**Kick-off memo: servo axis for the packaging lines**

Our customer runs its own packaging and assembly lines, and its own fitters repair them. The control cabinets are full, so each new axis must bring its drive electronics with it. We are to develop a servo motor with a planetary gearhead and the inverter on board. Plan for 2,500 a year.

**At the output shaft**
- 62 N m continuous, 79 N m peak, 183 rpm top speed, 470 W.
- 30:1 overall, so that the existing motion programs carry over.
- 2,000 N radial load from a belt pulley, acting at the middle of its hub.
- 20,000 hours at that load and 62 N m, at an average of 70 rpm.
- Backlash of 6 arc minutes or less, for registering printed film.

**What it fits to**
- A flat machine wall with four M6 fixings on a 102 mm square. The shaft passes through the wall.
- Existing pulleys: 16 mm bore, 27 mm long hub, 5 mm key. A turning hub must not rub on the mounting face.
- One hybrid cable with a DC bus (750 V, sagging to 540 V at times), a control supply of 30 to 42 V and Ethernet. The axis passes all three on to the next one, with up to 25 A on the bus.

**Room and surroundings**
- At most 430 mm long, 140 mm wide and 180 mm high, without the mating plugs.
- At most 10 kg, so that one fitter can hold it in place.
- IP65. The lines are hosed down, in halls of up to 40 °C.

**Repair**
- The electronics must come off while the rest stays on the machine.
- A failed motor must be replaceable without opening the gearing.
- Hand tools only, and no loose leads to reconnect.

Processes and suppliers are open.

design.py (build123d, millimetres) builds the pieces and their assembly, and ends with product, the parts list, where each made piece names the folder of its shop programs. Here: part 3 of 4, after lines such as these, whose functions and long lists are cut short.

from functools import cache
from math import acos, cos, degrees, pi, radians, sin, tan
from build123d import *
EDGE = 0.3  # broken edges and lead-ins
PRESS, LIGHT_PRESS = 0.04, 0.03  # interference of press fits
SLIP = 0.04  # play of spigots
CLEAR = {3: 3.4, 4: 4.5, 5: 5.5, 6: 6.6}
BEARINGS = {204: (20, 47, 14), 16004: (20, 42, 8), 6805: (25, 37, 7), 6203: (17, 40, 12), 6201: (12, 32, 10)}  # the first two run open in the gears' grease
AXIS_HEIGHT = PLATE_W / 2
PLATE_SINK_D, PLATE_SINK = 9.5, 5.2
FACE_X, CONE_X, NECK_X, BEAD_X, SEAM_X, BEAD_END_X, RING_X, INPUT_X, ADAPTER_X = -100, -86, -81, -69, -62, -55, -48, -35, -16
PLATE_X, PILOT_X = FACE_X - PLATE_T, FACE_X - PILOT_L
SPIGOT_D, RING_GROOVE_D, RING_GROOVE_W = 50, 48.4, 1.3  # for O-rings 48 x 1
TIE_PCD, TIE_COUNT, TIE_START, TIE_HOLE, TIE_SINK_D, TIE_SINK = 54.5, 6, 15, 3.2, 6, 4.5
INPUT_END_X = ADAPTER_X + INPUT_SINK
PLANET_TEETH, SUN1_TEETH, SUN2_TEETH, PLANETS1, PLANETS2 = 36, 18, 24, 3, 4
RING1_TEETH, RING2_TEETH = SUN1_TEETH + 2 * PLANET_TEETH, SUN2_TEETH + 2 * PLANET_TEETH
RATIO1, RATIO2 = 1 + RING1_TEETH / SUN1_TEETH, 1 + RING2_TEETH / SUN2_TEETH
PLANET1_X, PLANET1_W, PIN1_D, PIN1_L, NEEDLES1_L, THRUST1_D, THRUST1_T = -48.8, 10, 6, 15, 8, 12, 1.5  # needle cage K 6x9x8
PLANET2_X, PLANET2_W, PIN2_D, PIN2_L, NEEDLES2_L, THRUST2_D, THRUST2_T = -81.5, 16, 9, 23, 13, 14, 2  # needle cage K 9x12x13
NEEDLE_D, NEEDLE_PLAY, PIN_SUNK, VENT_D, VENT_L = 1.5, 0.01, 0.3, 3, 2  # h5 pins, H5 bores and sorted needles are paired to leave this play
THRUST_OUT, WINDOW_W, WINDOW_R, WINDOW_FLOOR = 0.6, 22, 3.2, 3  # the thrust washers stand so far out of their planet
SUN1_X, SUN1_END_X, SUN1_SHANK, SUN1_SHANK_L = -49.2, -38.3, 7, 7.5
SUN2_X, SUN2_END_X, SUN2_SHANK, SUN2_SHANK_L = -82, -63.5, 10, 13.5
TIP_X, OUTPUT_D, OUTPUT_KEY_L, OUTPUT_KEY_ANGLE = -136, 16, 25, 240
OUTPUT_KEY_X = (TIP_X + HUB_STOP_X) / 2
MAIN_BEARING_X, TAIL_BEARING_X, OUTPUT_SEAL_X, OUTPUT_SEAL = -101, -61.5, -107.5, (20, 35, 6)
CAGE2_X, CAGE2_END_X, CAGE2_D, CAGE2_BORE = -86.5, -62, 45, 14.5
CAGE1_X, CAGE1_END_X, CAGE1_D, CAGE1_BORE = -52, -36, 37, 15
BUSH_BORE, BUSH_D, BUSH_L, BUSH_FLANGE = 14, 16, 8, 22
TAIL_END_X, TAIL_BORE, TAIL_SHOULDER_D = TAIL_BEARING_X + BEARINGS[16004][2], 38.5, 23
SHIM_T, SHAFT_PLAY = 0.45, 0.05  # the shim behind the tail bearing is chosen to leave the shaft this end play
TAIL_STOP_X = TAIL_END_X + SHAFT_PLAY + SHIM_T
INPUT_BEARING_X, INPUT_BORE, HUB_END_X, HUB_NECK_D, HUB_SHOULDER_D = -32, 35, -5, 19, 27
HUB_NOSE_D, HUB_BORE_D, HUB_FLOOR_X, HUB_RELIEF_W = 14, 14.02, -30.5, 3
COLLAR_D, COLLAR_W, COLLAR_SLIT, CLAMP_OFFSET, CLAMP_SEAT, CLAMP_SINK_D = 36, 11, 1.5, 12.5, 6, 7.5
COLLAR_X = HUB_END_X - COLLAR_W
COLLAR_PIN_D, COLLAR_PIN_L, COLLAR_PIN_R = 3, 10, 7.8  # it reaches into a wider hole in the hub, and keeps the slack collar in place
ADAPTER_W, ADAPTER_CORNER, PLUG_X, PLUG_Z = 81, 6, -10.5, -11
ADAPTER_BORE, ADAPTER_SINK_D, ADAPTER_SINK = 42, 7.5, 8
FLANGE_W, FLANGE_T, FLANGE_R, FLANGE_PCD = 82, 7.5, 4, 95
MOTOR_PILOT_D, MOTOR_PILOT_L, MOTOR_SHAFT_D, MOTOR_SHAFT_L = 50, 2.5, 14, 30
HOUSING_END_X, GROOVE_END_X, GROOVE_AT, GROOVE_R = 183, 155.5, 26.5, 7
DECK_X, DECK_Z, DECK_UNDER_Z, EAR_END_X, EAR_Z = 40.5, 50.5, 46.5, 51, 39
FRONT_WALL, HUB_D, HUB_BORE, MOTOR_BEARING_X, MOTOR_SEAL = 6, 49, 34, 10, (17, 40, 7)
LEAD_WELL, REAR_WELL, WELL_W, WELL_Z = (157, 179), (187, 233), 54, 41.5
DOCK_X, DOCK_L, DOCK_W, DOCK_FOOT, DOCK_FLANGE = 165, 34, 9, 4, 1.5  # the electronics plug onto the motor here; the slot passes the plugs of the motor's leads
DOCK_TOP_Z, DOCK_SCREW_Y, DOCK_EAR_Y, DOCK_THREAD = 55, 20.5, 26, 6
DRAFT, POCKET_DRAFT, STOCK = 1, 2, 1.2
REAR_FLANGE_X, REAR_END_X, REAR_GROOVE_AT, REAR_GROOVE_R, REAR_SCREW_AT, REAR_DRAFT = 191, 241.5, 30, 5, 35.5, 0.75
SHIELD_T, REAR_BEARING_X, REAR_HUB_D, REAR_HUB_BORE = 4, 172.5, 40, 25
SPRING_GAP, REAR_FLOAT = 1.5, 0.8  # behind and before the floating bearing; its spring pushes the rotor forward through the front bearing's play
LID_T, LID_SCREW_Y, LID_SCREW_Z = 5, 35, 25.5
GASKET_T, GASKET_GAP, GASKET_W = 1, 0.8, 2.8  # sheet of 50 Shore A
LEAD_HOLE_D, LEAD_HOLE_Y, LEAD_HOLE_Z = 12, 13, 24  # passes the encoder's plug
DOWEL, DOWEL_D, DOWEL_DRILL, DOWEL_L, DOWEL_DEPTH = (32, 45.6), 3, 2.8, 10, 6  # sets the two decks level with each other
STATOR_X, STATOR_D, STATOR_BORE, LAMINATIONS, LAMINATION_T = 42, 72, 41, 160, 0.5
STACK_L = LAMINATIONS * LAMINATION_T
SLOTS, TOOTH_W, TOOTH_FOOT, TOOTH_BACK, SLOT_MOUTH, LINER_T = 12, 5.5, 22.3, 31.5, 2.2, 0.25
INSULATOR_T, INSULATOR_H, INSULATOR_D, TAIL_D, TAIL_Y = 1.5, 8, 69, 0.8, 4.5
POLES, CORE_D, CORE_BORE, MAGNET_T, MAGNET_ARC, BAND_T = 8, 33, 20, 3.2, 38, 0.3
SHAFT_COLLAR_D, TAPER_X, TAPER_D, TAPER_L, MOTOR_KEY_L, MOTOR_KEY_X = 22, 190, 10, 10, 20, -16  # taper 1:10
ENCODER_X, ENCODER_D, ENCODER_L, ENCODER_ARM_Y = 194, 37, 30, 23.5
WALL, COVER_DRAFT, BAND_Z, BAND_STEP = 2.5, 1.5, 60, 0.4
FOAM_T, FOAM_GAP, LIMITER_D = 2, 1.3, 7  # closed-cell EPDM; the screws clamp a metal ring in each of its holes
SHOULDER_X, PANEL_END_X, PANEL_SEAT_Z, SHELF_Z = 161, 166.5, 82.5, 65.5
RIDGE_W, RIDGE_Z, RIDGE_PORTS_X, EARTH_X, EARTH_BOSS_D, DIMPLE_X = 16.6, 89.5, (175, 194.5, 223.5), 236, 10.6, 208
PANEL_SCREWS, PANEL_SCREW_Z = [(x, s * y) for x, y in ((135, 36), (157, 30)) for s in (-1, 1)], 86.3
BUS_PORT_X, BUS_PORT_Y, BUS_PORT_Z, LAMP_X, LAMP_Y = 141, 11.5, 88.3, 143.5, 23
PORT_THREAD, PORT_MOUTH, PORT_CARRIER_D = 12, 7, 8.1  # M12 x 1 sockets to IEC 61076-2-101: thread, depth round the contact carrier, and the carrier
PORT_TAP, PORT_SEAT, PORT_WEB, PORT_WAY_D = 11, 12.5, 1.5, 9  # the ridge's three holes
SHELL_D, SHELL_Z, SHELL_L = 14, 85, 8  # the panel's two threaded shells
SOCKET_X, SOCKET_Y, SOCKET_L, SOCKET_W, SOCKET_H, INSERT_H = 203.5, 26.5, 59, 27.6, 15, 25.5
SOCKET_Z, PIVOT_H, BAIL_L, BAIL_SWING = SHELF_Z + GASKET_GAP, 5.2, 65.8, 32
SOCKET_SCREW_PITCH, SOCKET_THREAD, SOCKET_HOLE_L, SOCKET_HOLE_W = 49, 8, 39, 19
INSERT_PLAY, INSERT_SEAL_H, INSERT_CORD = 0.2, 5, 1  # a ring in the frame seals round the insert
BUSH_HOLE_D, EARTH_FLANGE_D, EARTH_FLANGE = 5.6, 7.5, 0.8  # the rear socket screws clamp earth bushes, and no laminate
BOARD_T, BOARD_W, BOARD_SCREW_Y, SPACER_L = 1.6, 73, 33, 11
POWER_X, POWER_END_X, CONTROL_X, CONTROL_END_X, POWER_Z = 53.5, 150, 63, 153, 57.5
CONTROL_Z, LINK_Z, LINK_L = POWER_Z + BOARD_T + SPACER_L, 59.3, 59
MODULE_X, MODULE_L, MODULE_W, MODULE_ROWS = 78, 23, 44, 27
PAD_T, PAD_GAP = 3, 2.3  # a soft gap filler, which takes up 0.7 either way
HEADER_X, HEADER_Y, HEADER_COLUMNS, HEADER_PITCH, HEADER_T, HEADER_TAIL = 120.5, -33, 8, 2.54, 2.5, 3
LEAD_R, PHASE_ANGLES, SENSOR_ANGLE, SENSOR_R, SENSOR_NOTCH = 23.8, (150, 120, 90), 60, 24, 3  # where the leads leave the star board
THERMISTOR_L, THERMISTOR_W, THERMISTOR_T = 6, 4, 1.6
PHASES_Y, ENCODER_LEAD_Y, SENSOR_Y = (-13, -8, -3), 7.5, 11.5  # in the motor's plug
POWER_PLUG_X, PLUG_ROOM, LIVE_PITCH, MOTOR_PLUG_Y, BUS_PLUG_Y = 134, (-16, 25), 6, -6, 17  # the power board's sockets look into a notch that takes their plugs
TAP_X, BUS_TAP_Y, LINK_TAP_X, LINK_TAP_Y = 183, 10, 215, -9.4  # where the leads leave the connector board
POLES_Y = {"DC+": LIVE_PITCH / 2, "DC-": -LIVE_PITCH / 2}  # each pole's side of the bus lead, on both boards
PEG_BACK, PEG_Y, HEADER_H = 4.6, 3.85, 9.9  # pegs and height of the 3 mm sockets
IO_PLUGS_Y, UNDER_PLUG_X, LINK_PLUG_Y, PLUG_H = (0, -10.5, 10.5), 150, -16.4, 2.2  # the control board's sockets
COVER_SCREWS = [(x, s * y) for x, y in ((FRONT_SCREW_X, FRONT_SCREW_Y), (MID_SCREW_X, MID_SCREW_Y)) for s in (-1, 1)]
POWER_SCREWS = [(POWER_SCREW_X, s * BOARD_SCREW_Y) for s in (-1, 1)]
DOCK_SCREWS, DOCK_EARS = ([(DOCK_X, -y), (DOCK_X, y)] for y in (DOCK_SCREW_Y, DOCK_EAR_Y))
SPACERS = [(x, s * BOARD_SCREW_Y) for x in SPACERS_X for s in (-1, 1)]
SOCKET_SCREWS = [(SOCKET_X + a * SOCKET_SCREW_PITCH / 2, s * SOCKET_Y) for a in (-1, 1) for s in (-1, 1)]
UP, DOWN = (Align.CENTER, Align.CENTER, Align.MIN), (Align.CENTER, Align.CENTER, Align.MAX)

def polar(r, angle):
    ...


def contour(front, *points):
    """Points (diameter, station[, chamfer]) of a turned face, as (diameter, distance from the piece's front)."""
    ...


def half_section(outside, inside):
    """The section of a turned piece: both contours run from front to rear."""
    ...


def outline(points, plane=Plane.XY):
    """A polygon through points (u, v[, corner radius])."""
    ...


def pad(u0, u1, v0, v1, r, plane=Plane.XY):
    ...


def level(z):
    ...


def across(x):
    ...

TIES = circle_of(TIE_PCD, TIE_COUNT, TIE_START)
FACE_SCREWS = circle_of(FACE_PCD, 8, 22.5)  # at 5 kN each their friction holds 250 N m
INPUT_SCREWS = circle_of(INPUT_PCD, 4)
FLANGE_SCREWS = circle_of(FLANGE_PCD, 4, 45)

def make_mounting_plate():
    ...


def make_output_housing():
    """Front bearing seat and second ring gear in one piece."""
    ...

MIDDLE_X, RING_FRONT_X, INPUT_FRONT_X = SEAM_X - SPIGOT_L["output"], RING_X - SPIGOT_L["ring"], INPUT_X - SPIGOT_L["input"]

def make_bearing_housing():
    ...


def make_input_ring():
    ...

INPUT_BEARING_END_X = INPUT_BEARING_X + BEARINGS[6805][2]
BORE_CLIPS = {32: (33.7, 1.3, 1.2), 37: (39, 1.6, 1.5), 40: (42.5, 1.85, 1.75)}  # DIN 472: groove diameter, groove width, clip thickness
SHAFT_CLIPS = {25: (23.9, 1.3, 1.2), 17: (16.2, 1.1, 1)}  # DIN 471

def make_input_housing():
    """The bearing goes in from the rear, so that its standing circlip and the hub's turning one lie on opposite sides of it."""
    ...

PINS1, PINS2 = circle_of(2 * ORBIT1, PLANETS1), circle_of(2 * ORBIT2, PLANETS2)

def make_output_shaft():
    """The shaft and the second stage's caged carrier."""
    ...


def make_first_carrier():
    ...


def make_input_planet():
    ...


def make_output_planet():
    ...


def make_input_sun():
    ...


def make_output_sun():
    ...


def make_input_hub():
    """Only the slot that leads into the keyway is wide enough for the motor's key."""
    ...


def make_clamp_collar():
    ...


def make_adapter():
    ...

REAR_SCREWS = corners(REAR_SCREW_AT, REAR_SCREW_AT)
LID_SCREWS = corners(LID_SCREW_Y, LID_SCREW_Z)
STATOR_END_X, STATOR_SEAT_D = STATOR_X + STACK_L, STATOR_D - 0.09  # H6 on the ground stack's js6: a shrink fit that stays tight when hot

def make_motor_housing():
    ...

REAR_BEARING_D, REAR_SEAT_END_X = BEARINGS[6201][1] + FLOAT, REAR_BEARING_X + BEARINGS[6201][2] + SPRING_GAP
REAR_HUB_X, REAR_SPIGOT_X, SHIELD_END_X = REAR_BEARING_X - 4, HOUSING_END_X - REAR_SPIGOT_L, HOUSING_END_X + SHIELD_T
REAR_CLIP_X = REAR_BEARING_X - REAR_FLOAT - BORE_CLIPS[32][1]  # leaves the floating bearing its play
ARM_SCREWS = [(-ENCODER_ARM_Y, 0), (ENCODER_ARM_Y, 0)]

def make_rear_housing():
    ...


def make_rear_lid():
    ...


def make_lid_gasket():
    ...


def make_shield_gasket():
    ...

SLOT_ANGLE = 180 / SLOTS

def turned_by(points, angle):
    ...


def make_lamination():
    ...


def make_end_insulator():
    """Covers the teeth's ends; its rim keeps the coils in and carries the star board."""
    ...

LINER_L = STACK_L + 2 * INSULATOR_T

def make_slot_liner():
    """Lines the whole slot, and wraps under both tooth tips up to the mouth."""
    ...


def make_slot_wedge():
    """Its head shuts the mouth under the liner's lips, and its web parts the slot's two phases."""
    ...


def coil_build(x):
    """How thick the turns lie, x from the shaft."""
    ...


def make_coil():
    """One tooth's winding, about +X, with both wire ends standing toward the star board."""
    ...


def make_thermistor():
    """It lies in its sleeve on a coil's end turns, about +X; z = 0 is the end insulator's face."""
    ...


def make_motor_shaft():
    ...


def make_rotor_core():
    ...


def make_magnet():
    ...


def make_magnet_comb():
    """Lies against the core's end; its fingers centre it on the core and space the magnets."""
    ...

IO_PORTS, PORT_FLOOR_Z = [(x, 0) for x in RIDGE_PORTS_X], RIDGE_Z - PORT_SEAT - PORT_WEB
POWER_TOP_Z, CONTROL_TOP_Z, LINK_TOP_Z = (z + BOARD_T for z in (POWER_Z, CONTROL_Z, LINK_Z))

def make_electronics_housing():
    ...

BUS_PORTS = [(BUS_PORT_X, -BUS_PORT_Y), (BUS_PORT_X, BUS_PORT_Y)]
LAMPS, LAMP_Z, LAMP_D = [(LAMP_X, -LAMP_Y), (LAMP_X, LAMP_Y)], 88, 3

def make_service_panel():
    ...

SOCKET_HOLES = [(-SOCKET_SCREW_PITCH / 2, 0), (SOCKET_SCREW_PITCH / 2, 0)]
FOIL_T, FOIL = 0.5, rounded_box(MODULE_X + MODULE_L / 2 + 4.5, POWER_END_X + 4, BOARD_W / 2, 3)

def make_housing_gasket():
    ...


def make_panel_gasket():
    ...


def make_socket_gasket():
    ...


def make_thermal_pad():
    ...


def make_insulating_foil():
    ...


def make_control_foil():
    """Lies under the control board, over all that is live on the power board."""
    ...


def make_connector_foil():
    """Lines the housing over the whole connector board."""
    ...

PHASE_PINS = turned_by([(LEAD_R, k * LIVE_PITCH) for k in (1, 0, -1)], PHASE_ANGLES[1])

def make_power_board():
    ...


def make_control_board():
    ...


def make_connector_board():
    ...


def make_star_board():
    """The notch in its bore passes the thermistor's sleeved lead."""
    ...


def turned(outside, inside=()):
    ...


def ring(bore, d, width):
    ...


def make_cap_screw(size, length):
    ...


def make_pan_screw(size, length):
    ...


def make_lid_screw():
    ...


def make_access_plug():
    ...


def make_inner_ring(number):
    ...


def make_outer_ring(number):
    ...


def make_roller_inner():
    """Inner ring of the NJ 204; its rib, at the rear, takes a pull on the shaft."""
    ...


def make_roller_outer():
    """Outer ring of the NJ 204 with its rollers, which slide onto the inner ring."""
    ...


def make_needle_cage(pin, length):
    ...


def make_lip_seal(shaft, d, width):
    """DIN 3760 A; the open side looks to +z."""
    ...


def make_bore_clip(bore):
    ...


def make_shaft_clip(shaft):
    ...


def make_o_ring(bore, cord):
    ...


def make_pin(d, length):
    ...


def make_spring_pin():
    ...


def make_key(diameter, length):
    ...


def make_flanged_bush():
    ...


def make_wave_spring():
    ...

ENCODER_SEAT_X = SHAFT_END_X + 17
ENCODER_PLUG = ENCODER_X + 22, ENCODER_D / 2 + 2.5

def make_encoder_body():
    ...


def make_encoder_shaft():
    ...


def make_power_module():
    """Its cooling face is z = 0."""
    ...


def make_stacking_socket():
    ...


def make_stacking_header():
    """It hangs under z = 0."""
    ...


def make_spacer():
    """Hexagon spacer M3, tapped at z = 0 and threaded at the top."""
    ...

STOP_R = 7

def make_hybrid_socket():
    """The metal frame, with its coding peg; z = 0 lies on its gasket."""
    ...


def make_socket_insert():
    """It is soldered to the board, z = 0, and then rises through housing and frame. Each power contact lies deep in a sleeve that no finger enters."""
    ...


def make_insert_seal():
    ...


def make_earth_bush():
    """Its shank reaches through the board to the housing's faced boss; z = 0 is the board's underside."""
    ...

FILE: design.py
def make_bail():
    """The latch as it stands open, swung toward +Y; its pivot is the X axis."""
    sheet, half, reach, jog, roller = 1.2, BAIL_L / 2, 28.5, 2, (11, 20)
    with BuildPart() as bail:
        extrude(pad(-half, half, -20, reach, 8, level(-6)), 32)
        extrude(pad(sheet - half, half - sheet, -30, reach - sheet, 8 - sheet, level(-6)), 32, mode=Mode.SUBTRACT)
        split(bisect_by=level(13), keep=Keep.BOTTOM)
        for s in (-1, 1):
            lug = [(half, 13), (half + jog, 16), (half + jog, 26), (half + jog - sheet, 26), (half + jog - sheet, 16.4), (half - sheet, 13.4), (half - sheet, 13)]
            extrude(outline([(s * x, z) for x, z in lug], Plane.XZ), 20, dir=(0, 1, 0))
        arm = [(-4, -3.6, 3), (3, -3.6, 3), (7, -1, 3), (19, 2.5, 4), (reach + 2, 2.5), (reach + 2, 8.5), (19, 9, 4), (13.5, 14, 2), (15.7, 23.2, 3.2), (7.8, 24.8, 3.2), (7, 14, 3), (-4, 9.5, 3)]
        extrude(outline(arm, across(-half - jog)), 2 * (half + jog), mode=Mode.INTERSECT)
        extrude(pad(8 - half, half - 8, reach - 0.6, reach + 1, 0.7, level(2.5)), 2.4)
        thumb = Plane((0, reach - sheet, 8.2), x_dir=(1, 0, 0), z_dir=(0, -cos(radians(32)), sin(radians(32))))
        extrude(outline([(-11, 0), (11, 0), (9, 10.5, 8), (-9, 10.5, 8)], thumb), -sheet)
        for s in (-1, 1):
            with Locations(Plane((s * (half + jog), *roller), z_dir=(-s, 0, 0))):
                Cylinder(3.2, 4.8, align=UP)
                Cone(1.4, 2, 0.6, align=DOWN)
        with BuildSketch(across(-half)):
            Circle(2)
            SlotArc(Edge.make_three_point_arc(*[polar(STOP_R, 90 - k * BAIL_SWING / 2) for k in range(3)]), 2)
        extrude(amount=2 * half, dir=(1, 0, 0), mode=Mode.SUBTRACT)
    return bail.part


PORT_GRIP, CAP_THREAD, SHELL_TOP_Z = 2.5, 5, SHELL_Z + SHELL_L


def contact_carrier(foot, top):
    """The keyed pillar of an M12 socket, with its four contact holes."""
    with BuildPart() as carrier:
        revolve(half_section(contour(0, (0, foot), (PORT_CARRIER_D, foot), (PORT_CARRIER_D, top, EDGE), (0, top)), []), Axis.Z)
        with Locations((0, 0, top)):
            with PolarLocations(2.5, 4, 45):
                Cylinder(0.6, 6, align=DOWN, mode=Mode.SUBTRACT)
            with Locations((PORT_CARRIER_D / 2, 0)):
                Cylinder(0.9, 6, align=DOWN, mode=Mode.SUBTRACT)
    return carrier.part


def make_io_port():
    """Insert of an M12 socket, screwed down to the floor of the ridge's thread; z = 0 is the ridge's top."""
    nose, thread_end = PORT_THREAD - 1.2, -PORT_MOUTH - PORT_GRIP
    with BuildPart() as port:
        add(turned([(0, -PORT_SEAT), (nose, -PORT_SEAT, EDGE), (nose, thread_end), (PORT_THREAD, thread_end), (PORT_THREAD, -PORT_MOUTH), (0, -PORT_MOUTH)]))
        add(contact_carrier(-PORT_MOUTH, -0.2))
    return port.part


def cap_plug():
    """The hollow thread of a cap, from its inside to its shoulder at z = 0."""
    return (0, 0.5), (PORT_CARRIER_D + 0.5, 0.5), (PORT_CARRIER_D + 0.5, -CAP_THREAD), (PORT_THREAD, -CAP_THREAD, 0.4), (PORT_THREAD, 0)


def make_io_cap():
    with BuildPart() as cap:
        add(turned([*cap_plug(), (13.2, 0), (13.2, 1.5), (14.6, 1.5), (14.6, 4.5, 0.5), (0, 5.3)]))
        with Locations((0, 0, 3.6)):
            Box(16, 1.4, 2, align=UP, mode=Mode.SUBTRACT)
    return cap.part


def make_bus_port():
    """Shell of a two-piece M12 socket, with a seal for the insert in its floor."""
    floor = SHELL_L - PORT_MOUTH
    return turned([(PORT_WAY_D, 0), (SHELL_D + LIGHT_PRESS, 0, 0.6), (SHELL_D + LIGHT_PRESS, SHELL_L)],
                  [(PORT_WAY_D, 0), (PORT_CARRIER_D + 0.1, 0.5), (PORT_CARRIER_D + 0.1, floor), (PORT_THREAD, floor), (PORT_THREAD, SHELL_L)])


def make_bus_insert():
    """It stands on the control board, so that the panel lifts off with no lead."""
    with BuildPart() as insert:
        Cylinder(4.8, 2, align=UP)
        add(contact_carrier(0, SHELL_TOP_Z - 0.2 - CONTROL_TOP_Z))
    return insert.part


def make_bus_cap():
    skirt, inside = BUS_PORT_Z + 0.3 - SHELL_TOP_Z, SHELL_D + 0.3
    with BuildPart() as cap:
        add(turned([*cap_plug(), (inside, 0), (inside, skirt), (15.8, skirt), (15.8, 1.5, 0.4), (12.6, 1.5), (11.6, 1), (0, 1)]))
        with BuildSketch(level(1)):
            for angle in (0, 30):
                RegularPolygon(4.1, 6, rotation=angle)
        extrude(amount=2.2)
    return cap.part


def make_light_pipe():
    with BuildPart() as pipe:
        Cylinder((LAMP_D - SLIP) / 2, LAMP_Z - CONTROL_Z - BOARD_T - 1.6, align=DOWN)
        Cylinder(3.2, 1.4, align=UP)
        fillet(pipe.edges().group_by(Axis.Z)[-1], 1.2)
    return pipe.part


PHASE_D, SENSOR_D, ENCODER_LEAD_D, FEEDBACK_LEAD_D, BUS_LEAD_D, LINK_LEAD_D, PORT_LEAD_D = 1.8, 2, 2.5, 2.8, 2, 3, 2.2


def dock_flange(screw_y):
    with BuildSketch() as flange:
        SlotCenterToCenter(2 * screw_y, 5.6, rotation=90)
        with Locations((0, -screw_y), (0, screw_y)):
            Circle(CLEAR[3] / 2, mode=Mode.SUBTRACT)
    return flange.sketch


def make_motor_plug():
    """The motor's half of the blind-mate connector; z = 0 lies on the well's floor."""
    high = DECK_Z - WELL_Z - 0.5
    with BuildPart() as plug:
        extrude(dock_flange(DOCK_SCREW_Y), DOCK_FLANGE)
        with BuildSketch():
            SlotOverall(DOCK_L - 0.4, DOCK_W - 0.4, rotation=90)
        extrude(amount=-DOCK_FOOT)
        Box(DOCK_W + 1.6, DOCK_L, high, align=UP)
        with Locations((0, 0, 2)):
            Box(DOCK_W - 0.4, DOCK_L - 2, high, align=UP, mode=Mode.SUBTRACT)
    return plug.part


def make_drive_socket():
    """The other half, whose chamfered nose finds the plug; z = 0 lies under its ears."""
    with BuildPart() as socket:
        Box(DOCK_W - 1, DOCK_L - 2.6, DOCK_TOP_Z - DOCK_FLANGE - WELL_Z - 2.6, align=DOWN)
        chamfer(socket.edges().group_by(Axis.Z)[0], 1)
        extrude(dock_flange(DOCK_EAR_Y), DOCK_FLANGE)
    return socket.part


def make_shield_grommet():
    wall, bore = SHIELD_T + STOCK, ENCODER_LEAD_D + 0.1
    return turned([(LEAD_HOLE_D - 1, -wall), (LEAD_HOLE_D + 0.4, -wall, EDGE), (LEAD_HOLE_D + 0.4, 0), (LEAD_HOLE_D + 3, 0), (LEAD_HOLE_D + 3, 1.5)], [(bore, -wall), (bore, 1.5)])


# ---------------------------------------------------------------- places
def at(x=0, y=0, z=0):
    return Pos(x, y, z + AXIS_HEIGHT)


def on_shaft(x, turn=0, off=(0, 0)):
    """For a piece whose Z runs along the shaft, toward the rear."""
    return at(x, *off) * Plane.YZ.location * Rot(0, 0, turn)


def from_front(x, off):
    return on_shaft(x, 0, off) * Rot(180, 0, 0)


def from_below(x, y, z):
    return at(x, y, z) * Rot(180, 0, 0)


def from_near_side(x, y, z):
    return at(x, y, z) * Rot(90, 0, 0)


def washer_stations(x, width, thickness):
    return x - THRUST_OUT, x + width + THRUST_OUT - thickness


ORBITS1, ORBITS2 = PINS1, turned_by(PINS2, OUTPUT_KEY_ANGLE)
KEY_UP = 90
COIL_X = STATOR_X - INSULATOR_T

# ---------------------------------------------------------------- materials and finishes
BLACK, NICKEL, RUBBER = "#15161a paint", "#c9c7c0 nickel", "black rubber"
ALLOY, GEAR, CAST, DIECAST = "alloy steel 42CrMo4", "case-hardening steel 16MnCr5", "aluminium A356", "aluminium A380"
# 42CrMo4 is cut as quenched and tempered to 30 HRC, with no nitriding of the rings; A356 is in temper T6; the pad's silicone is ceramic-filled
MADE = {
    "Mounting plate": ("aluminium 6061-T6", BLACK), "Adapter": ("aluminium 6061-T6", "aluminium"),
    "Output housing": (ALLOY, NICKEL), "Bearing housing": ("steel C45", NICKEL), "Input ring": (ALLOY, NICKEL), "Input housing": ("steel C45", NICKEL),
    "Output shaft": (ALLOY, "steel"), "First carrier": (ALLOY, "steel"), "Input hub": (ALLOY, "steel"), "Clamp collar": ("steel C45", "blackened steel"),
    "Output planet": (GEAR, "steel"), "Input planet": (GEAR, "steel"), "Output sun": (GEAR, "steel"), "Input sun": (GEAR, "steel"),
    "Motor housing": (CAST, BLACK), "Rear housing": (CAST, BLACK), "Rear lid": (DIECAST, BLACK), "Electronics housing": (DIECAST, BLACK), "Service panel": (DIECAST, BLACK),
    "Lamination": ("electrical steel M400-50A", "steel"), "End insulator": ("PA6-GF30 V0", "white plastic"), "Motor shaft": ("steel C45", "steel"), "Rotor core": ("steel C45", "steel"),
    "Magnet comb": ("PA6-GF30 V0", "black plastic"), "Control foil": ("PET", "white plastic"),
    "Lid gasket": ("rubber NBR", RUBBER), "Housing gasket": ("foam", RUBBER), "Panel gasket": ("rubber NBR", RUBBER), "Socket gasket": ("rubber NBR", RUBBER),
    "Shield gasket": ("rubber NBR", RUBBER), "Thermal pad": ("silicone", "grey rubber"), "Insulating foil": ("PET", "white plastic"), "Connector foil": ("PET", "white plastic"),
    "Power board": ("FR4", "green plastic"), "Control board": ("FR4", "green plastic"), "Connector board": ("FR4", "green plastic"), "Star board": ("FR4", "green plastic"),
}

if __name__ == "__main__":
    lamination, liner, coil, magnet, insulator = make_lamination(), make_slot_liner(), make_coil(), make_magnet(), make_end_insulator()
    input_planet, output_planet = make_input_planet(), make_output_planet()
    input_washer, output_washer = ring(PIN1_D + 0.2, THRUST1_D, THRUST1_T), ring(PIN2_D + 0.2, THRUST2_D, THRUST2_T)
    wedge, comb, socket_insert, bus_insert = make_slot_wedge(), make_magnet_comb(), make_socket_insert(), make_bus_insert()
    body_o_ring = make_o_ring(RING_GROOVE_D, 1)
    socket, bail, socket_gasket, insert_seal = make_hybrid_socket(), make_bail(), make_socket_gasket(), make_insert_seal()
    io_port, io_cap, bus_port, bus_cap, spacer = make_io_port(), make_io_cap(), make_bus_port(), make_bus_cap(), make_spacer()
    washer, earth_washer, board_screw = ring(4.3, 9, 0.8), ring(5.3, 10, 1), make_pan_screw(3, 6)
    assembly = Compound(children=[
        on_shaft(PLATE_X) * make_mounting_plate(),  # Mounting plate-1
        *[from_front(PLATE_X + PLATE_SINK, p) * make_cap_screw(5, 12) for p in FACE_SCREWS],  # Plate screw
        on_shaft(PILOT_X) * make_output_housing(),  # Output housing-1
        on_shaft(MIDDLE_X) * make_bearing_housing(),  # Bearing housing-1
        on_shaft(RING_FRONT_X) * make_input_ring(),  # Input ring-1
        on_shaft(INPUT_FRONT_X) * make_input_housing(),  # Input housing-1
        *[on_shaft(x - RING_GROOVE_W / 2) * body_o_ring for x in (SEAM_X, RING_X, INPUT_X)],  # Body O-ring
        *[on_shaft(INPUT_END_X - TIE_SINK, 0, p) * make_cap_screw(3, 50) for p in TIES],  # Tie screw
        on_shaft(OUTPUT_SEAL_X) * make_lip_seal(*OUTPUT_SEAL),  # Output seal-1
        on_shaft(MAIN_BEARING_X) * make_roller_outer(),  # Main bearing outer-1
        on_shaft(MAIN_BEARING_X) * make_roller_inner(),  # Main bearing inner-1
        on_shaft(TAIL_BEARING_X) * make_outer_ring(16004),  # Tail bearing outer-1
        on_shaft(TAIL_BEARING_X) * make_inner_ring(16004),  # Tail bearing inner-1
        on_shaft(TAIL_STOP_X - SHIM_T) * ring(37, BEARINGS[16004][1] - 0.1, SHIM_T),  # Bearing shim-1
        on_shaft(INPUT_BEARING_X) * make_outer_ring(6805),  # Input bearing outer-1
        on_shaft(INPUT_BEARING_X) * make_inner_ring(6805),  # Input bearing inner-1
        on_shaft(TIP_X, OUTPUT_KEY_ANGLE) * make_output_shaft(),  # Output shaft-1
        on_shaft(OUTPUT_KEY_X, OUTPUT_KEY_ANGLE) * make_key(OUTPUT_D, OUTPUT_KEY_L),  # Output key-1
        on_shaft(TAIL_END_X + 1 - BUSH_L) * make_flanged_bush(),  # Carrier bush-1
        *[on_shaft(PLANET2_X, 0, p) * output_planet for p in ORBITS2],  # Output planet
        *[on_shaft(PLANET2_X + (PLANET2_W - NEEDLES2_L) / 2, 0, p) * make_needle_cage(PIN2_D, NEEDLES2_L) for p in ORBITS2],  # Output needle cage
        *[on_shaft(x, 0, p) * output_washer for p in ORBITS2 for x in washer_stations(PLANET2_X, PLANET2_W, THRUST2_T)],  # Output thrust washer
        *[on_shaft(CAGE2_END_X - PIN2_L - PIN_SUNK, 0, p) * make_pin(PIN2_D, PIN2_L) for p in ORBITS2],  # Output planet pin
        on_shaft(SUN2_X, 180 / SUN2_TEETH) * make_output_sun(),  # Output sun-1
        on_shaft(SUN2_END_X) * make_first_carrier(),  # First carrier-1
        *[on_shaft(PLANET1_X, 0, p) * input_planet for p in ORBITS1],  # Input planet
        *[on_shaft(PLANET1_X + (PLANET1_W - NEEDLES1_L) / 2, 0, p) * make_needle_cage(PIN1_D, NEEDLES1_L) for p in ORBITS1],  # Input needle cage
        *[on_shaft(x, 0, p) * input_washer for p in ORBITS1 for x in washer_stations(PLANET1_X, PLANET1_W, THRUST1_T)],  # Input thrust washer
        *[on_shaft(CAGE1_END_X - PIN1_L - PIN_SUNK, 0, p) * make_pin(PIN1_D, PIN1_L) for p in ORBITS1],  # Input planet pin
        on_shaft(SUN1_X, 180 / SUN1_TEETH) * make_input_sun(),  # Input sun-1
        on_shaft(SUN1_END_X, KEY_UP) * make_input_hub(),  # Input hub-1
        on_shaft(INPUT_X - 0.8) * ring(HUB_NOSE_D + 0.1, 22, 0.8),  # Carrier washer-1
        on_shaft(INPUT_BEARING_END_X) * make_bore_clip(37),  # Input bore clip-1
        on_shaft(INPUT_BEARING_X - SHAFT_CLIPS[25][2]) * make_shaft_clip(25),  # Hub clip-1
        on_shaft(COLLAR_X) * make_clamp_collar(),  # Clamp collar-1
        from_near_side(PLUG_X, -CLAMP_SEAT, -CLAMP_OFFSET) * make_cap_screw(4, 14),  # Clamp screw-1
        from_near_side(PLUG_X, -COLLAR_PIN_R, 0) * make_spring_pin(),  # Collar pin-1
        on_shaft(ADAPTER_X) * make_adapter(),  # Adapter-1
        *[on_shaft(-ADAPTER_SINK, 0, p) * make_cap_screw(4, 14) for p in INPUT_SCREWS],  # Adapter screw
        from_near_side(PLUG_X, 0.3 - ADAPTER_W / 2, PLUG_Z) * make_access_plug(),  # Access plug-1
        *[on_shaft(FLANGE_T, 0, p) * make_cap_screw(6, 20) for p in FLANGE_SCREWS],  # Flange screw
        at() * make_motor_housing(),  # Motor housing-1
        *[on_shaft(STATOR_X + k * LAMINATION_T) * lamination for k in range(LAMINATIONS)],  # Lamination
        *[place * insulator for place in (from_front(STATOR_X, (0, 0)), on_shaft(STATOR_END_X))],  # End insulator
        *[on_shaft(COIL_X, SLOT_ANGLE * (2 * k + 1)) * liner for k in range(SLOTS)],  # Slot liner
        *[on_shaft(COIL_X, SLOT_ANGLE * 2 * k) * coil for k in range(SLOTS)],  # Stator coil
        *[on_shaft(COIL_X, SLOT_ANGLE * (2 * k + 1)) * wedge for k in range(SLOTS)],  # Slot wedge
        on_shaft(COIL_X + LINER_L, SENSOR_ANGLE) * make_thermistor(),  # Winding thermistor-1
        on_shaft(STATOR_END_X + INSULATOR_H) * make_star_board(),  # Star board-1
        on_shaft(-MOTOR_SHAFT_L, KEY_UP) * make_motor_shaft(),  # Motor shaft-1
        on_shaft(MOTOR_KEY_X, KEY_UP) * make_key(MOTOR_SHAFT_D, MOTOR_KEY_L),  # Motor key-1
        on_shaft(STATOR_X) * make_rotor_core(),  # Rotor core-1
        *[on_shaft(STATOR_X, (k + 0.5) * 360 / POLES - MAGNET_ARC / 2) * magnet for k in range(POLES)],  # Rotor magnet
        *[place * comb for place in (on_shaft(STATOR_X), from_front(STATOR_END_X, (0, 0)))],  # Magnet comb
        on_shaft(STATOR_X) * ring(CORE_D + 2 * MAGNET_T, CORE_D + 2 * (MAGNET_T + BAND_T), STACK_L),  # Rotor band-1
        on_shaft(0) * make_lip_seal(*MOTOR_SEAL),  # Motor seal-1
        on_shaft(MOTOR_BEARING_X) * make_outer_ring(6203),  # Front bearing outer-1
        on_shaft(MOTOR_BEARING_X) * make_inner_ring(6203),  # Front bearing inner-1
        on_shaft(MOTOR_BEARING_X - BORE_CLIPS[40][2]) * make_bore_clip(40),  # Front bore clip-1
        on_shaft(MOTOR_BEARING_X - SHAFT_CLIPS[17][2]) * make_shaft_clip(17),  # Shaft clip-1
        on_shaft(REAR_BEARING_X) * make_outer_ring(6201),  # Rear bearing outer-1
        on_shaft(REAR_BEARING_X) * make_inner_ring(6201),  # Rear bearing inner-1
        on_shaft(REAR_SEAT_END_X - SPRING_GAP - 0.2) * make_wave_spring(),  # Wave spring-1
        on_shaft(REAR_CLIP_X) * make_bore_clip(32),  # Rear bore clip-1
        at() * make_rear_housing(),  # Rear housing-1
        on_shaft(HOUSING_END_X - DOWEL_DEPTH, 0, DOWEL) * make_pin(DOWEL_D, DOWEL_L),  # Housing dowel-1
        on_shaft(HOUSING_END_X - GASKET_GAP - 0.1) * make_shield_gasket(),  # Shield gasket-1
        on_shaft(SHIELD_END_X, 0, (LEAD_HOLE_Y, LEAD_HOLE_Z)) * make_shield_grommet(),  # Shield grommet-1
        *[on_shaft(REAR_FLANGE_X, 0, p) * make_cap_screw(5, 16) for p in REAR_SCREWS],  # Rear screw
        on_shaft(ENCODER_X) * make_encoder_body(),  # Encoder body-1
        on_shaft(TAPER_X) * make_encoder_shaft(),  # Encoder shaft-1
        on_shaft(ENCODER_SEAT_X) * make_cap_screw(4, 25),  # Encoder screw-1
        *[on_shaft(ENCODER_X + 0.5, 0, p) * board_screw for p in ARM_SCREWS],  # Torque arm screw
        on_shaft(REAR_END_X - 0.1) * make_lid_gasket(),  # Lid gasket-1
        on_shaft(REAR_END_X + GASKET_GAP) * make_rear_lid(),  # Rear lid-1
        *[on_shaft(REAR_END_X + GASKET_GAP + LID_T - 0.09, 0, p) * make_lid_screw() for p in LID_SCREWS],  # Lid screw
        at(DOCK_X, 0, WELL_Z) * make_motor_plug(),  # Motor plug-1
        *[at(*p, WELL_Z + DOCK_FLANGE) * board_screw for p in DOCK_SCREWS],  # Motor plug screw
        at(DOCK_X, 0, DOCK_TOP_Z - DOCK_FLANGE) * make_drive_socket(),  # Drive socket-1
        *[from_below(*p, DOCK_TOP_Z - DOCK_FLANGE) * board_screw for p in DOCK_EARS],  # Drive socket screw
        at(0, 0, DECK_Z - (FOAM_T - FOAM_GAP) / 2) * make_housing_gasket(),  # Housing gasket-1
        *[at(*p, DECK_Z) * ring(4.3, LIMITER_D, FOAM_GAP) for p in COVER_SCREWS],  # Gasket limiter
        at(MODULE_X, 0, DECK_Z - (PAD_T - PAD_GAP) / 2) * make_thermal_pad(),  # Thermal pad-1
        at(0, 0, DECK_Z) * make_insulating_foil(),  # Insulating foil-1
        at() * make_electronics_housing(),  # Electronics housing-1
        *[at(*p, SHELF_Z) * washer for p in COVER_SCREWS[:2]],  # Front washer
        *[at(*p, SHELF_Z) * washer for p in COVER_SCREWS[2:]],  # Rear washer
        *[at(*p, SHELF_Z + 0.8) * make_cap_screw(4, 22) for p in COVER_SCREWS[:2]],  # Front housing screw
        *[at(*p, SHELF_Z + 0.8) * make_cap_screw(4, 22) for p in COVER_SCREWS[2:]],  # Rear housing screw
        at(0, 0, POWER_Z) * make_power_board(),  # Power board-1
        at(MODULE_X, 0, DECK_Z + PAD_GAP) * make_power_module(),  # Power module-1
        at(HEADER_X, HEADER_Y, POWER_TOP_Z) * make_stacking_socket(),  # Stacking socket-1
        at(HEADER_X, HEADER_Y, CONTROL_Z) * make_stacking_header(),  # Stacking header-1
        at(0, 0, CONTROL_Z) * make_control_board(),  # Control board-1
        at(0, 0, CONTROL_Z - FOIL_T) * make_control_foil(),  # Control foil-1
        *[at(*p, CONTROL_TOP_Z) * bus_insert for p in BUS_PORTS],  # Bus insert
        *[at(*p, POWER_TOP_Z) * spacer for p in SPACERS],  # Board spacer
        *[from_below(*p, POWER_Z) * board_screw for p in POWER_SCREWS + SPACERS],  # Board screw
        from_below(0, 0, LINK_TOP_Z) * make_connector_board(),  # Connector board-1
        at(SOCKET_X, 0, SHELF_Z - WALL - FOIL_T) * make_connector_foil(),  # Connector foil-1
        *[at(SOCKET_X, y, LINK_TOP_Z) * socket_insert for y in (-SOCKET_Y, SOCKET_Y)],  # Socket insert
        *[at(*p, LINK_Z) * make_earth_bush() for p in SOCKET_SCREWS[2:]],  # Earth bush
        *[at(SOCKET_X, y, SHELF_Z - 0.1) * socket_gasket for y in (-SOCKET_Y, SOCKET_Y)],  # Socket gasket
        *[at(SOCKET_X, y, SOCKET_Z) * socket for y in (-SOCKET_Y, SOCKET_Y)],  # Hybrid socket
        *[at(SOCKET_X, y, SOCKET_Z + INSERT_SEAL_H) * insert_seal for y in (-SOCKET_Y, SOCKET_Y)],  # Insert seal
        *[at(SOCKET_X, y, SOCKET_Z + PIVOT_H) * Rot(0, 0, turn) * bail for y, turn in ((-SOCKET_Y, 180), (SOCKET_Y, 0))],  # Latch bail
        *[from_below(x, y, LINK_Z - EARTH_FLANGE * (x > SOCKET_X)) * make_pan_screw(3, 14) for x, y in SOCKET_SCREWS],  # Socket screw
        *[at(*p, RIDGE_Z) * io_port for p in IO_PORTS],  # IO port
        *[at(*p, RIDGE_Z) * Rot(0, 0, 60) * io_cap for p in IO_PORTS],  # IO cap
        *[at(EARTH_X, 0, RIDGE_Z + k) * earth_washer for k in range(2)],  # Earth washer
        at(EARTH_X, 0, RIDGE_Z + 2) * make_pan_screw(5, 8),  # Earth screw-1
        at(0, 0, PANEL_SEAT_Z - 0.1) * make_panel_gasket(),  # Panel gasket-1
        at() * make_service_panel(),  # Service panel-1
        *[at(*p, PANEL_SCREW_Z) * make_pan_screw(3, 10) for p in PANEL_SCREWS],  # Panel screw
        *[at(*p, SHELL_Z) * bus_port for p in BUS_PORTS],  # Bus port
        *[at(*p, SHELL_TOP_Z) * bus_cap for p in BUS_PORTS],  # Bus cap
        *[at(*p, LAMP_Z) * make_light_pipe() for p in LAMPS],  # Light pipe
    ])

    def copies(name, count):
        return [f"{name}-{k + 1}" for k in range(count)]

    def made(material, finish, name):
        return {"folder": name.lower().replace(" ", "_"), "material": material, "finish": finish}

    def bought(name, finish="steel", **more):
        return {"bought": name, "finish": finish, **more}

    def thread(male, d, pitch, start, end, xy=(0, 0)):
        return {"male": male, "d": d, "pitch": pitch, "from": [*xy, start], "to": [*xy, end]}

    def put(names, way=None, travel=40, **more):
        return {"put": [names] if isinstance(names, str) else list(names), **({"from": way, "travel": travel} if way else {}), **more}

    HYBRID = "bulkhead frame of a hybrid socket, with latch bail and a sealing ring for its insert, IP65"
    ENCODER = "optical multiturn absolute encoder, 128 periods, 4096 turns, 8 V, with torque arm"
    PLASTIC = dict(finish="black plastic", material="PA6-GF30")
    SOFT, BRONZE = dict(finish=RUBBER, material="rubber NBR"), dict(finish="bronze", material="phosphor bronze")
    TAIL_BEARING = "deep-groove ball bearing 16004 C3, 20x42x8"
    BOUGHT = {
        "Plate screw": bought("ISO4762 M5x12", "blackened steel"), "Tie screw": bought("ISO4762 M3x50", "blackened steel"), "Clamp screw": bought("ISO4762 M4x14", "blackened steel"),
        "Adapter screw": bought("ISO4762 M4x14", "blackened steel"), "Access plug": bought("ISO4026 M8x8", "stainless steel"), "Flange screw": bought("ISO4762 M6x20", "stainless steel"),
        "Rear screw": bought("ISO4762 M5x16", "blackened steel"), "Encoder screw": bought("ISO4762 M4x25"), "Torque arm screw": bought("ISO7045 M3x6", "zinc steel"),
        "Lid screw": bought("ISO10642 M3x10", "blackened steel"), "Front housing screw": bought("ISO4762 M4x22", "blackened steel"), "Rear housing screw": bought("ISO4762 M4x22", "zinc steel"),
        "Front washer": bought("ISO7089 M4", "blackened steel"), "Rear washer": bought("ISO7089 M4", "zinc steel"), "Board screw": bought("ISO7045 M3x6", "zinc steel"),
        "Socket screw": bought("ISO7045 M3x14", "zinc steel"), "Panel screw": bought("ISO7045 M3x10", "stainless steel"), "Earth screw": bought("ISO7045 M5x8", "zinc steel"),
        "Earth washer": bought("ISO7089 M5", "zinc steel"),
        "Board spacer": bought("hexagon spacer M3 x 11, male and female", "brass", material="brass C360", threads=[thread(False, 3, 0.5, 0, 7), thread(True, 3, 0.5, SPACER_L, SPACER_L + 6)]),
        **{f"{name} bearing {side}": bought(f"BEARING {number}") for name, number in (("Input", 6805), ("Front", 6203), ("Rear", 6201)) for side in ("inner", "outer")},
        "Main bearing outer": bought("cylindrical roller bearing NJ 204 E C3, 20x47x14: outer ring with rollers", grams=80),
        "Main bearing inner": bought("cylindrical roller bearing NJ 204 E C3, 20x47x14: separable inner ring", grams=28),
        "Tail bearing outer": bought(TAIL_BEARING, grams=35), "Tail bearing inner": bought(TAIL_BEARING, grams=15), "Bearing shim": bought("shim washer 37x42x0.45"),
        "Output needle cage": bought("needle roller bearing cage K 9x12x13, sorted needles", grams=3), "Input needle cage": bought("needle roller bearing cage K 6x9x8, sorted needles", grams=1),
        "Output thrust washer": bought("bronze thrust washer 9x14x2", **BRONZE), "Input thrust washer": bought("bronze thrust washer 6x12x1.5", **BRONZE),
        "Carrier washer": bought("bronze thrust washer 14x22x0.8", **BRONZE),
        "Output planet pin": bought("hardened ground bearing pin 9h5x23"), "Input planet pin": bought("hardened ground bearing pin 6h5x15"),
        "Collar pin": bought("spring pin ISO 8752 3x10", "blackened steel", material="spring steel"), "Housing dowel": bought("ISO2338 3x10"),
        "Gasket limiter": bought("spacer ring 4.3x7x1.3", "aluminium", material="aluminium 6061-T6"), "Earth bush": bought("flanged solder-in bush for M3, tinned", "brass", material="brass C360"),
        "Carrier bush": bought("flanged plain bearing bush 14x16x8, flange 22", **BRONZE),
        "Output key": bought("parallel key DIN 6885 A 5x5x25"), "Motor key": bought("parallel key DIN 6885 A 5x5x20"),
        "Input bore clip": bought("circlip DIN 472 37x1.5", "blackened steel", material="spring steel", flexible=True),
        "Front bore clip": bought("circlip DIN 472 40x1.75", "blackened steel", material="spring steel", flexible=True),
        "Rear bore clip": bought("circlip DIN 472 32x1.2", "blackened steel", material="spring steel", flexible=True),
        "Hub clip": bought("circlip DIN 471 25x1.2", "blackened steel", material="spring steel", flexible=True),
        "Shaft clip": bought("circlip DIN 471 17x1", "blackened steel", material="spring steel", flexible=True),
        "Wave spring": bought("wave spring washer 26x31.4 for bearing 6201, free height 3, 60 N at 2", material="spring steel", flexible=True),
        "Output seal": bought("radial shaft seal DIN 3760 A 20x35x6 NBR", **SOFT), "Motor seal": bought("radial shaft seal DIN 3760 A 17x40x7 NBR", **SOFT),
        "Body O-ring": bought("ORING 48x1", **SOFT), "Shield grommet": bought("split cable grommet for a 12 mm hole", **SOFT),
        "Motor plug": bought("blind-mate panel plug with plugged leads, 3 power contacts 1000 V 8 A and 10 signal contacts", grams=5, **PLASTIC), "Motor plug screw": bought("ISO7045 M3x6", "zinc steel"),
        "Drive socket": bought("blind-mate panel socket with plugged leads, 3 power contacts 1000 V 8 A and 10 signal contacts", grams=5, **PLASTIC), "Drive socket screw": bought("ISO7045 M3x6", "zinc steel"),
        "Stator coil": bought("stator winding of enamelled copper wire 0.66, class 155, 40 turns", "copper", material="copper", grams=23),
        "Slot wedge": bought("slot wedge of glass-fibre polyester, T section", "#b9c48a plastic", material="PBT-GF30"),
        "Winding thermistor": bought("NTC winding sensor 10k in a double insulating sleeve, 4 kV, with lead and plug", "white plastic", material="PET"),
        "Slot liner": bought("slot liner of aramid paper 0.25", "#e8dcb0 plastic", material="PET", flexible=True),
        "Rotor magnet": bought("NdFeB N38SH arc magnet 80 x 3.2", "nickel", grams=23), "Rotor band": bought("glass tape with epoxy, 0.3 thick", "#b9c48a plastic", material="PET", flexible=True),
        "Encoder body": bought(ENCODER, "aluminium", grams=55), "Encoder shaft": bought(ENCODER, grams=20),
        "Power module": bought("IGBT six-switch power module with gate drivers behind reinforced insulation, 1200 V 15 A, 19 W loss", grams=14, **PLASTIC),
        "Stacking header": bought("pin header 2 x 8, 2.54 pitch", grams=1, **PLASTIC), "Stacking socket": bought("socket strip 2 x 8, 2.54 pitch, 8.5 high", grams=2, **PLASTIC),
        "Hybrid socket": bought(HYBRID, BLACK, material=DIECAST, grams=28, threads=[thread(False, 3, 0.5, 0, SOCKET_THREAD, p) for p in SOCKET_HOLES]),
        "Socket insert": bought("hybrid connector insert for a board, touch-proof contacts, 900 V 25 A, 50 V 20 A, earth and Ethernet", grams=28, **PLASTIC),
        "Insert seal": bought(HYBRID, **SOFT),
        "Latch bail": bought(HYBRID, "stainless steel", material="stainless steel 304", grams=16),
        "IO port": bought("M12 socket insert, A-coded, 4 poles, with O-ring and plugged lead, IP67", grams=4, threads=[thread(True, PORT_THREAD, 1, -PORT_MOUTH, -PORT_MOUTH - PORT_GRIP)], **PLASTIC),
        "IO cap": bought("M12 screw plug, slotted", threads=[thread(True, PORT_THREAD, 1, 0, -CAP_THREAD)], **PLASTIC),
        "Bus port": bought("press-in shell of a two-piece M12 socket, with seal, IP67", "nickel", material="brass C360", threads=[thread(False, PORT_THREAD, 1, SHELL_L, SHELL_L - PORT_MOUTH)]),
        "Bus insert": bought("M12 socket insert for a board, D-coded, 4 poles", grams=3, **PLASTIC),
        "Bus cap": bought("M12 screw plug with skirt", threads=[thread(True, PORT_THREAD, 1, 0, -CAP_THREAD)], **PLASTIC),
        "Light pipe": bought("light pipe 3 mm with domed head", "clear", material="PC"),
    }
    FRONT, REAR, ABOVE, BELOW, NEAR = [-1, 0, 0], [1, 0, 0], [0, 0, 1], [0, 0, -1], [0, -1, 0]
    ON_AXIS = dict(type="hinge", axis=[1, 0, 0])
    stack, coils, liners, magnets = copies("Lamination", LAMINATIONS), copies("Stator coil", SLOTS), copies("Slot liner", SLOTS), copies("Rotor magnet", POLES)
    wedges = copies("Slot wedge", SLOTS)
    STAGES = (("Output", "output", "Output shaft-1", ORBITS2, PLANET2_X + PLANET2_W / 2), ("Input", "carrier", "First carrier-1", ORBITS1, PLANET1_X + PLANET1_W / 2))
    PLANETS = [(stage, carrier, k + 1) for stage, _, carrier, orbits, _ in STAGES for k in range(len(orbits))]

    def planet_steps(stage, orbits):
        """Each planet has its needles shut in by two washers, slides into its window as one piece, and is pinned."""
        for k, (y, z) in enumerate(orbits, 1):
            yield {"group": f"{stage} planet {k}", "steps": [put(f"{stage} planet-{k}"), put(f"{stage} thrust washer-{2 * k - 1}", FRONT, 5), put(f"{stage} needle cage-{k}", REAR, 20),
                                                             put(f"{stage} thrust washer-{2 * k}", REAR, 5)]}
            yield put(f"@{stage} planet {k}", list(Vector(0, y, z).normalized()), 25)
        yield put(copies(f"{stage} planet pin", len(orbits)), REAR, 35)

    def cable(d, colour, *points):
        return {"d": d, "finish": f"{colour} plastic", "through": [["frame", [x, y, z + AXIS_HEIGHT], way] for x, y, z, way in points]}

    def to_motor_plug(d, colour, y, *points):
        return cable(d, colour, *points, (DOCK_X, y, WELL_Z - DOCK_FOOT, ABOVE))

    LATCHES_SHUT = {"Latch bail-1": [0, 12, 0], "Latch bail-2": [0, -12, 0]}  # they are swung shut, which takes their lugs off the rear screws
    PHASE_COLOURS, STAR_PLUG_X = ("brown", "black", "grey"), STATOR_END_X + INSULATOR_H + BOARD_T + HEADER_H
    THERMISTOR_X = COIL_X + LINER_L + coil_build(SENSOR_R) + THERMISTOR_T
    POWER_PLUG_Z, IO_PLUG_Z, UNDER_PLUG_Z = POWER_TOP_Z + PLUG_H, CONTROL_TOP_Z + PLUG_H, CONTROL_Z - PLUG_H

    product = {
        "name": "Motor-integrated servo axis with 30:1 planetary gearhead",
        "yearly": 2500,
        "pieces": {**{name: made(*how, name) for name, how in MADE.items()}, **BOUGHT},
        "bodies": {
            "frame": ["Mounting plate-1"],
            "output": ["Output shaft-1", "Output key-1", "Main bearing inner-1", "Tail bearing inner-1", "Carrier bush-1", *copies("Output planet pin", PLANETS2)],
            "carrier": ["First carrier-1", "Output sun-1", *copies("Input planet pin", PLANETS1)],
            "rotor": ["Motor shaft-1", "Motor key-1", "Rotor core-1", *magnets, "Rotor band-1", "Front bearing inner-1", "Rear bearing inner-1", "Shaft clip-1", "Encoder shaft-1",
                      "Encoder screw-1", "Input hub-1", "Input sun-1", "Input bearing inner-1", "Hub clip-1", "Carrier washer-1", "Clamp collar-1", "Clamp screw-1", "Collar pin-1", *copies("Magnet comb", 2)],
            **{f"{stage.lower()} planet {k}": [f"{stage} planet-{k}", f"{stage} needle cage-{k}", *(f"{stage} thrust washer-{2 * k - n}" for n in (0, 1))] for stage, _, k in PLANETS},
            "near bail": ["Latch bail-1"], "far bail": ["Latch bail-2"],
        },
        "joins": [
            *[[f"{stage} planet pin-{k}", carrier, "press"] for stage, carrier, k in PLANETS],
            *[[f"{stage} thrust washer-{2 * k - n}", f"{stage} planet-{k}", "press"] for stage, _, k in PLANETS for n in (0, 1)],
            *[[a + "-1", b + "-1", "press"] for a, b in (
                ("Output sun", "First carrier"), ("Input sun", "Input hub"), ("Carrier bush", "Output shaft"), ("Output key", "Output shaft"), ("Motor key", "Motor shaft"),
                ("Main bearing inner", "Output shaft"), ("Tail bearing inner", "Output shaft"), ("Input bearing inner", "Input hub"), ("Front bearing inner", "Motor shaft"),
                ("Rear bearing inner", "Motor shaft"), ("Main bearing outer", "Output housing"), ("Input bearing outer", "Input housing"),
                ("Front bearing outer", "Motor housing"), ("Output seal", "Output housing"), ("Motor seal", "Motor housing"), ("Rotor core", "Motor shaft"),
                ("Shield grommet", "Rear housing"), ("Collar pin", "Clamp collar"), ("Housing dowel", "Motor housing"))],
            *[[name, "Service panel-1", "press"] for name in copies("Bus port", 2)],
            *[[name, "Service panel-1", "glue"] for name in copies("Light pipe", 2)],
            ["Input bore clip-1", "Input housing-1", "snap"], ["Front bore clip-1", "Motor housing-1", "snap"], ["Rear bore clip-1", "Rear housing-1", "snap"],
            ["Hub clip-1", "Input hub-1", "snap"], ["Shaft clip-1", "Motor shaft-1", "snap"],
            ["Clamp collar-1", "Input hub-1", "clamp"], ["Input hub-1", "Motor shaft-1", "clamp"],
            *[[a, b, "glue"] for a, b in zip(stack, stack[1:])], *[[sheet, "Motor housing-1", "press"] for sheet in stack],

            *[[name, f"End insulator-{k}", "tie"] for name in coils for k in (1, 2)], *[[name, "Star board-1", "solder"] for name in coils],
            *[[name, "End insulator-1", "glue"] for name in liners], ["End insulator-1", stack[0], "glue"], ["End insulator-2", stack[-1], "glue"],
            *[[wedge, liner, "glue"] for wedge, liner in zip(wedges, liners)], ["Winding thermistor-1", coils[SENSOR_ANGLE * SLOTS // 360], "glue"],
            *[[name, "Rotor core-1", "glue"] for name in magnets + copies("Magnet comb", 2)], *[["Rotor band-1", name, "glue"] for name in magnets],
            ["Insulating foil-1", "Motor housing-1", "glue"], ["Connector foil-1", "Electronics housing-1", "glue"], ["Control foil-1", "Control board-1", "glue"], ["Thermal pad-1", "Motor housing-1", "glue"],
            ["Power module-1", "Power board-1", "solder"], ["Stacking socket-1", "Power board-1", "solder"], ["Stacking header-1", "Control board-1", "solder"],
            *[[name, "Connector board-1", "solder"] for name in copies("Socket insert", 2) + copies("Earth bush", 2)], *[[name, "Control board-1", "solder"] for name in copies("Bus insert", 2)],
        ],
        "joints": [
            {"name": "output", "on": "frame", "moves": "output", "at": [MAIN_BEARING_X + 7, 0, AXIS_HEIGHT], **ON_AXIS},
            {"name": "carrier", "on": "output", "moves": "carrier", "at": [TAIL_END_X - 4, 0, AXIS_HEIGHT], **ON_AXIS},
            {"name": "rotor", "on": "frame", "moves": "rotor", "at": [MOTOR_BEARING_X + 6, 0, AXIS_HEIGHT], **ON_AXIS},
            *[{"name": f"{stage.lower()} planet {k + 1}", "on": body, "moves": f"{stage.lower()} planet {k + 1}", "at": [x, y, z + AXIS_HEIGHT], **ON_AXIS}
              for stage, body, _, orbits, x in STAGES for k, (y, z) in enumerate(orbits)],
            *[{"name": f"{side} latch", "type": "hinge", "on": "frame", "moves": f"{side} bail", "at": [SOCKET_X, s * SOCKET_Y, SOCKET_Z + PIVOT_H + AXIS_HEIGHT], "axis": [s, 0, 0],
               "range": [0, BAIL_SWING], "holds_by": "hand"} for side, s in (("near", -1), ("far", 1))],
        ],
        "stops": [{"joint": f"{side} latch", "at": angle, "between": [f"Latch bail-{k}", f"Hybrid socket-{k}"]} for k, side in ((1, "near"), (2, "far")) for angle in (0, BAIL_SWING)],
        "couples": [
            *[{"follows": f"output planet {k}", "drive": "output", "ratio": -RING2_TEETH / PLANET_TEETH, "between": [f"Output planet-{k}", "Output housing-1"], "planet": True} for k in range(1, PLANETS2 + 1)],
            {"follows": "carrier", "drive": "output planet 1", "ratio": -PLANET_TEETH / SUN2_TEETH, "between": ["Output sun-1", "Output planet-1"], "planet": True},
            *[{"follows": f"input planet {k}", "drive": "output", "ratio": -RATIO2 * RING1_TEETH / PLANET_TEETH, "between": [f"Input planet-{k}", "Input ring-1"], "planet": True} for k in range(1, PLANETS1 + 1)],
            {"follows": "rotor", "drive": "output", "ratio": RATIO1 * RATIO2, "between": ["Input sun-1", "Input planet-1"], "planet": True},
        ],
        "drives": [{"joint": "output", "by": ["Stator coil-1", "Rotor magnet-1"], "rated": 62, "peak": 79, "speed": 1100, "brake": False}],
        # The payload is the shaft's radial load of 2000 N
        "tools": [{"on": "Output shaft-1", "at": [OUTPUT_KEY_X, 0, AXIS_HEIGHT], "payload_kg": 200}],
        # 540-750 V DC, 0.9 A (25 A to the next drive): hybrid sockets, connector board, a 4 A fuse in each pole, bus lead (red DC+, blue DC-), power board, power module.
        # 30-42 V DC, 0.5 A (1 A with both outputs loaded), and both Ethernet lines: connector board, 2 A fuse, link cable (two contacts a pole), control board, which makes 24 V (I/O), 15 V (gate drivers), 8 V (encoder) and 3.3 V.
        # Encoder, 8 V 0.1 A, and thermistor: a lead each to the motor's plug, and one cable from there to the control board. Reinforced insulation parts all of these from the bus.
        # Stop: two torque-off channels enter by the first IO port, whose lead alone has a five-way plug, and each cut the gate drivers' 15 V. The other two carry 24 V, an input and an output each; the bus ports carry EtherCAT.
        # Earth: the earth screw and, through two bushes, the sockets' earth reach the electronics housing, whose faced rim is screwed to the motor's bare deck on metal rings.
        "cables": [
            *[to_motor_plug(PHASE_D, colour, y, (STAR_PLUG_X, *pin, REAR)) for pin, y, colour in zip(PHASE_PINS, PHASES_Y, PHASE_COLOURS)],
            to_motor_plug(SENSOR_D, "white", SENSOR_Y, (THERMISTOR_X, *polar(SENSOR_R, SENSOR_ANGLE), REAR), (STAR_PLUG_X, *polar(SENSOR_R, SENSOR_ANGLE), REAR)),
            to_motor_plug(ENCODER_LEAD_D, "black", ENCODER_LEAD_Y, (ENCODER_PLUG[0] + 3, 0, ENCODER_PLUG[1], FRONT), (ENCODER_PLUG[0] - 1, 0, ENCODER_PLUG[1], FRONT),
                          (SHIELD_END_X + 2, LEAD_HOLE_Y, LEAD_HOLE_Z, FRONT), (REAR_SPIGOT_X, LEAD_HOLE_Y, LEAD_HOLE_Z, FRONT)),
            *[cable(PHASE_D, colour, (DOCK_X, y, DOCK_TOP_Z, ABOVE), (DOCK_X - 7, y, POWER_PLUG_Z, FRONT), (POWER_PLUG_X, MOTOR_PLUG_Y + k * LIVE_PITCH, POWER_PLUG_Z, FRONT))
              for k, y, colour in zip((-1, 0, 1), PHASES_Y, PHASE_COLOURS)],
            cable(FEEDBACK_LEAD_D, "black", (DOCK_X, ENCODER_LEAD_Y, DOCK_TOP_Z, ABOVE), (UNDER_PLUG_X, ENCODER_LEAD_Y, UNDER_PLUG_Z, FRONT)),
            *[cable(BUS_LEAD_D, colour, (TAP_X, BUS_TAP_Y + y, LINK_Z, BELOW), (TAP_X - 6.5, BUS_TAP_Y + 1 + y, LINK_Z - 6.5, [-1, 0.3, 0]), (DOCK_X, BUS_PLUG_Y - 2 + y, DOCK_TOP_Z + 2.5, [-1, 0.2, 0.3]),
                    (POWER_PLUG_X, BUS_PLUG_Y + y, POWER_PLUG_Z, FRONT)) for y, colour in zip(POLES_Y.values(), ("red", "blue"))],
            cable(LINK_LEAD_D, "grey", (LINK_TAP_X, LINK_TAP_Y, LINK_Z - 2 * PLUG_H, BELOW), (LINK_TAP_X - 11, LINK_TAP_Y - 4, WELL_Z + 3.5, [-1, -0.5, 0]),
                  (REAR_WELL[0], LINK_PLUG_Y - 4, DECK_Z + 2.5, [-1, 0, 0.4]), (DOCK_X + 4, LINK_PLUG_Y - 4, DOCK_TOP_Z + 2, [-1, 0.1, 0.2]), (UNDER_PLUG_X, LINK_PLUG_Y, UNDER_PLUG_Z, FRONT)),
            *[cable(PORT_LEAD_D, "black", (x, 0, RIDGE_Z - PORT_SEAT, BELOW), (x - 9, 0.3 * y, SHELF_Z + 3, FRONT), *[(PANEL_END_X, 0.4 * y, SHELF_Z + 5, [-1, 0.02 * y, 0.2])] * bool(y),
                    (CONTROL_END_X, y, IO_PLUG_Z, FRONT)) for x, y in zip(RIDGE_PORTS_X, IO_PLUGS_Y)],
        ],
        # The gearhead is filled with grease, and all screws carry a locking patch; neither is drawn
        "order": [
            {"group": "output stage", "steps": [put("Output shaft-1"), *planet_steps("Output", ORBITS2), put("Main bearing inner-1", FRONT, 60),
                                                put(["Tail bearing inner-1", "Tail bearing outer-1"], REAR, 15), put("Carrier bush-1", REAR, 15)]},
            {"group": "first stage", "steps": [put("First carrier-1"), put("Output sun-1", FRONT, 20), *planet_steps("Input", ORBITS1)]},
            {"group": "middle", "steps": [put("Bearing housing-1"), put("Bearing shim-1", FRONT, 15), put("Body O-ring-1", FRONT, 10)]},
            {"group": "ring", "steps": [put("Input ring-1"), put("Body O-ring-2", FRONT, 10)]},
            {"group": "hub", "steps": [put("Input hub-1"), put("Input sun-1", FRONT, 15)]},
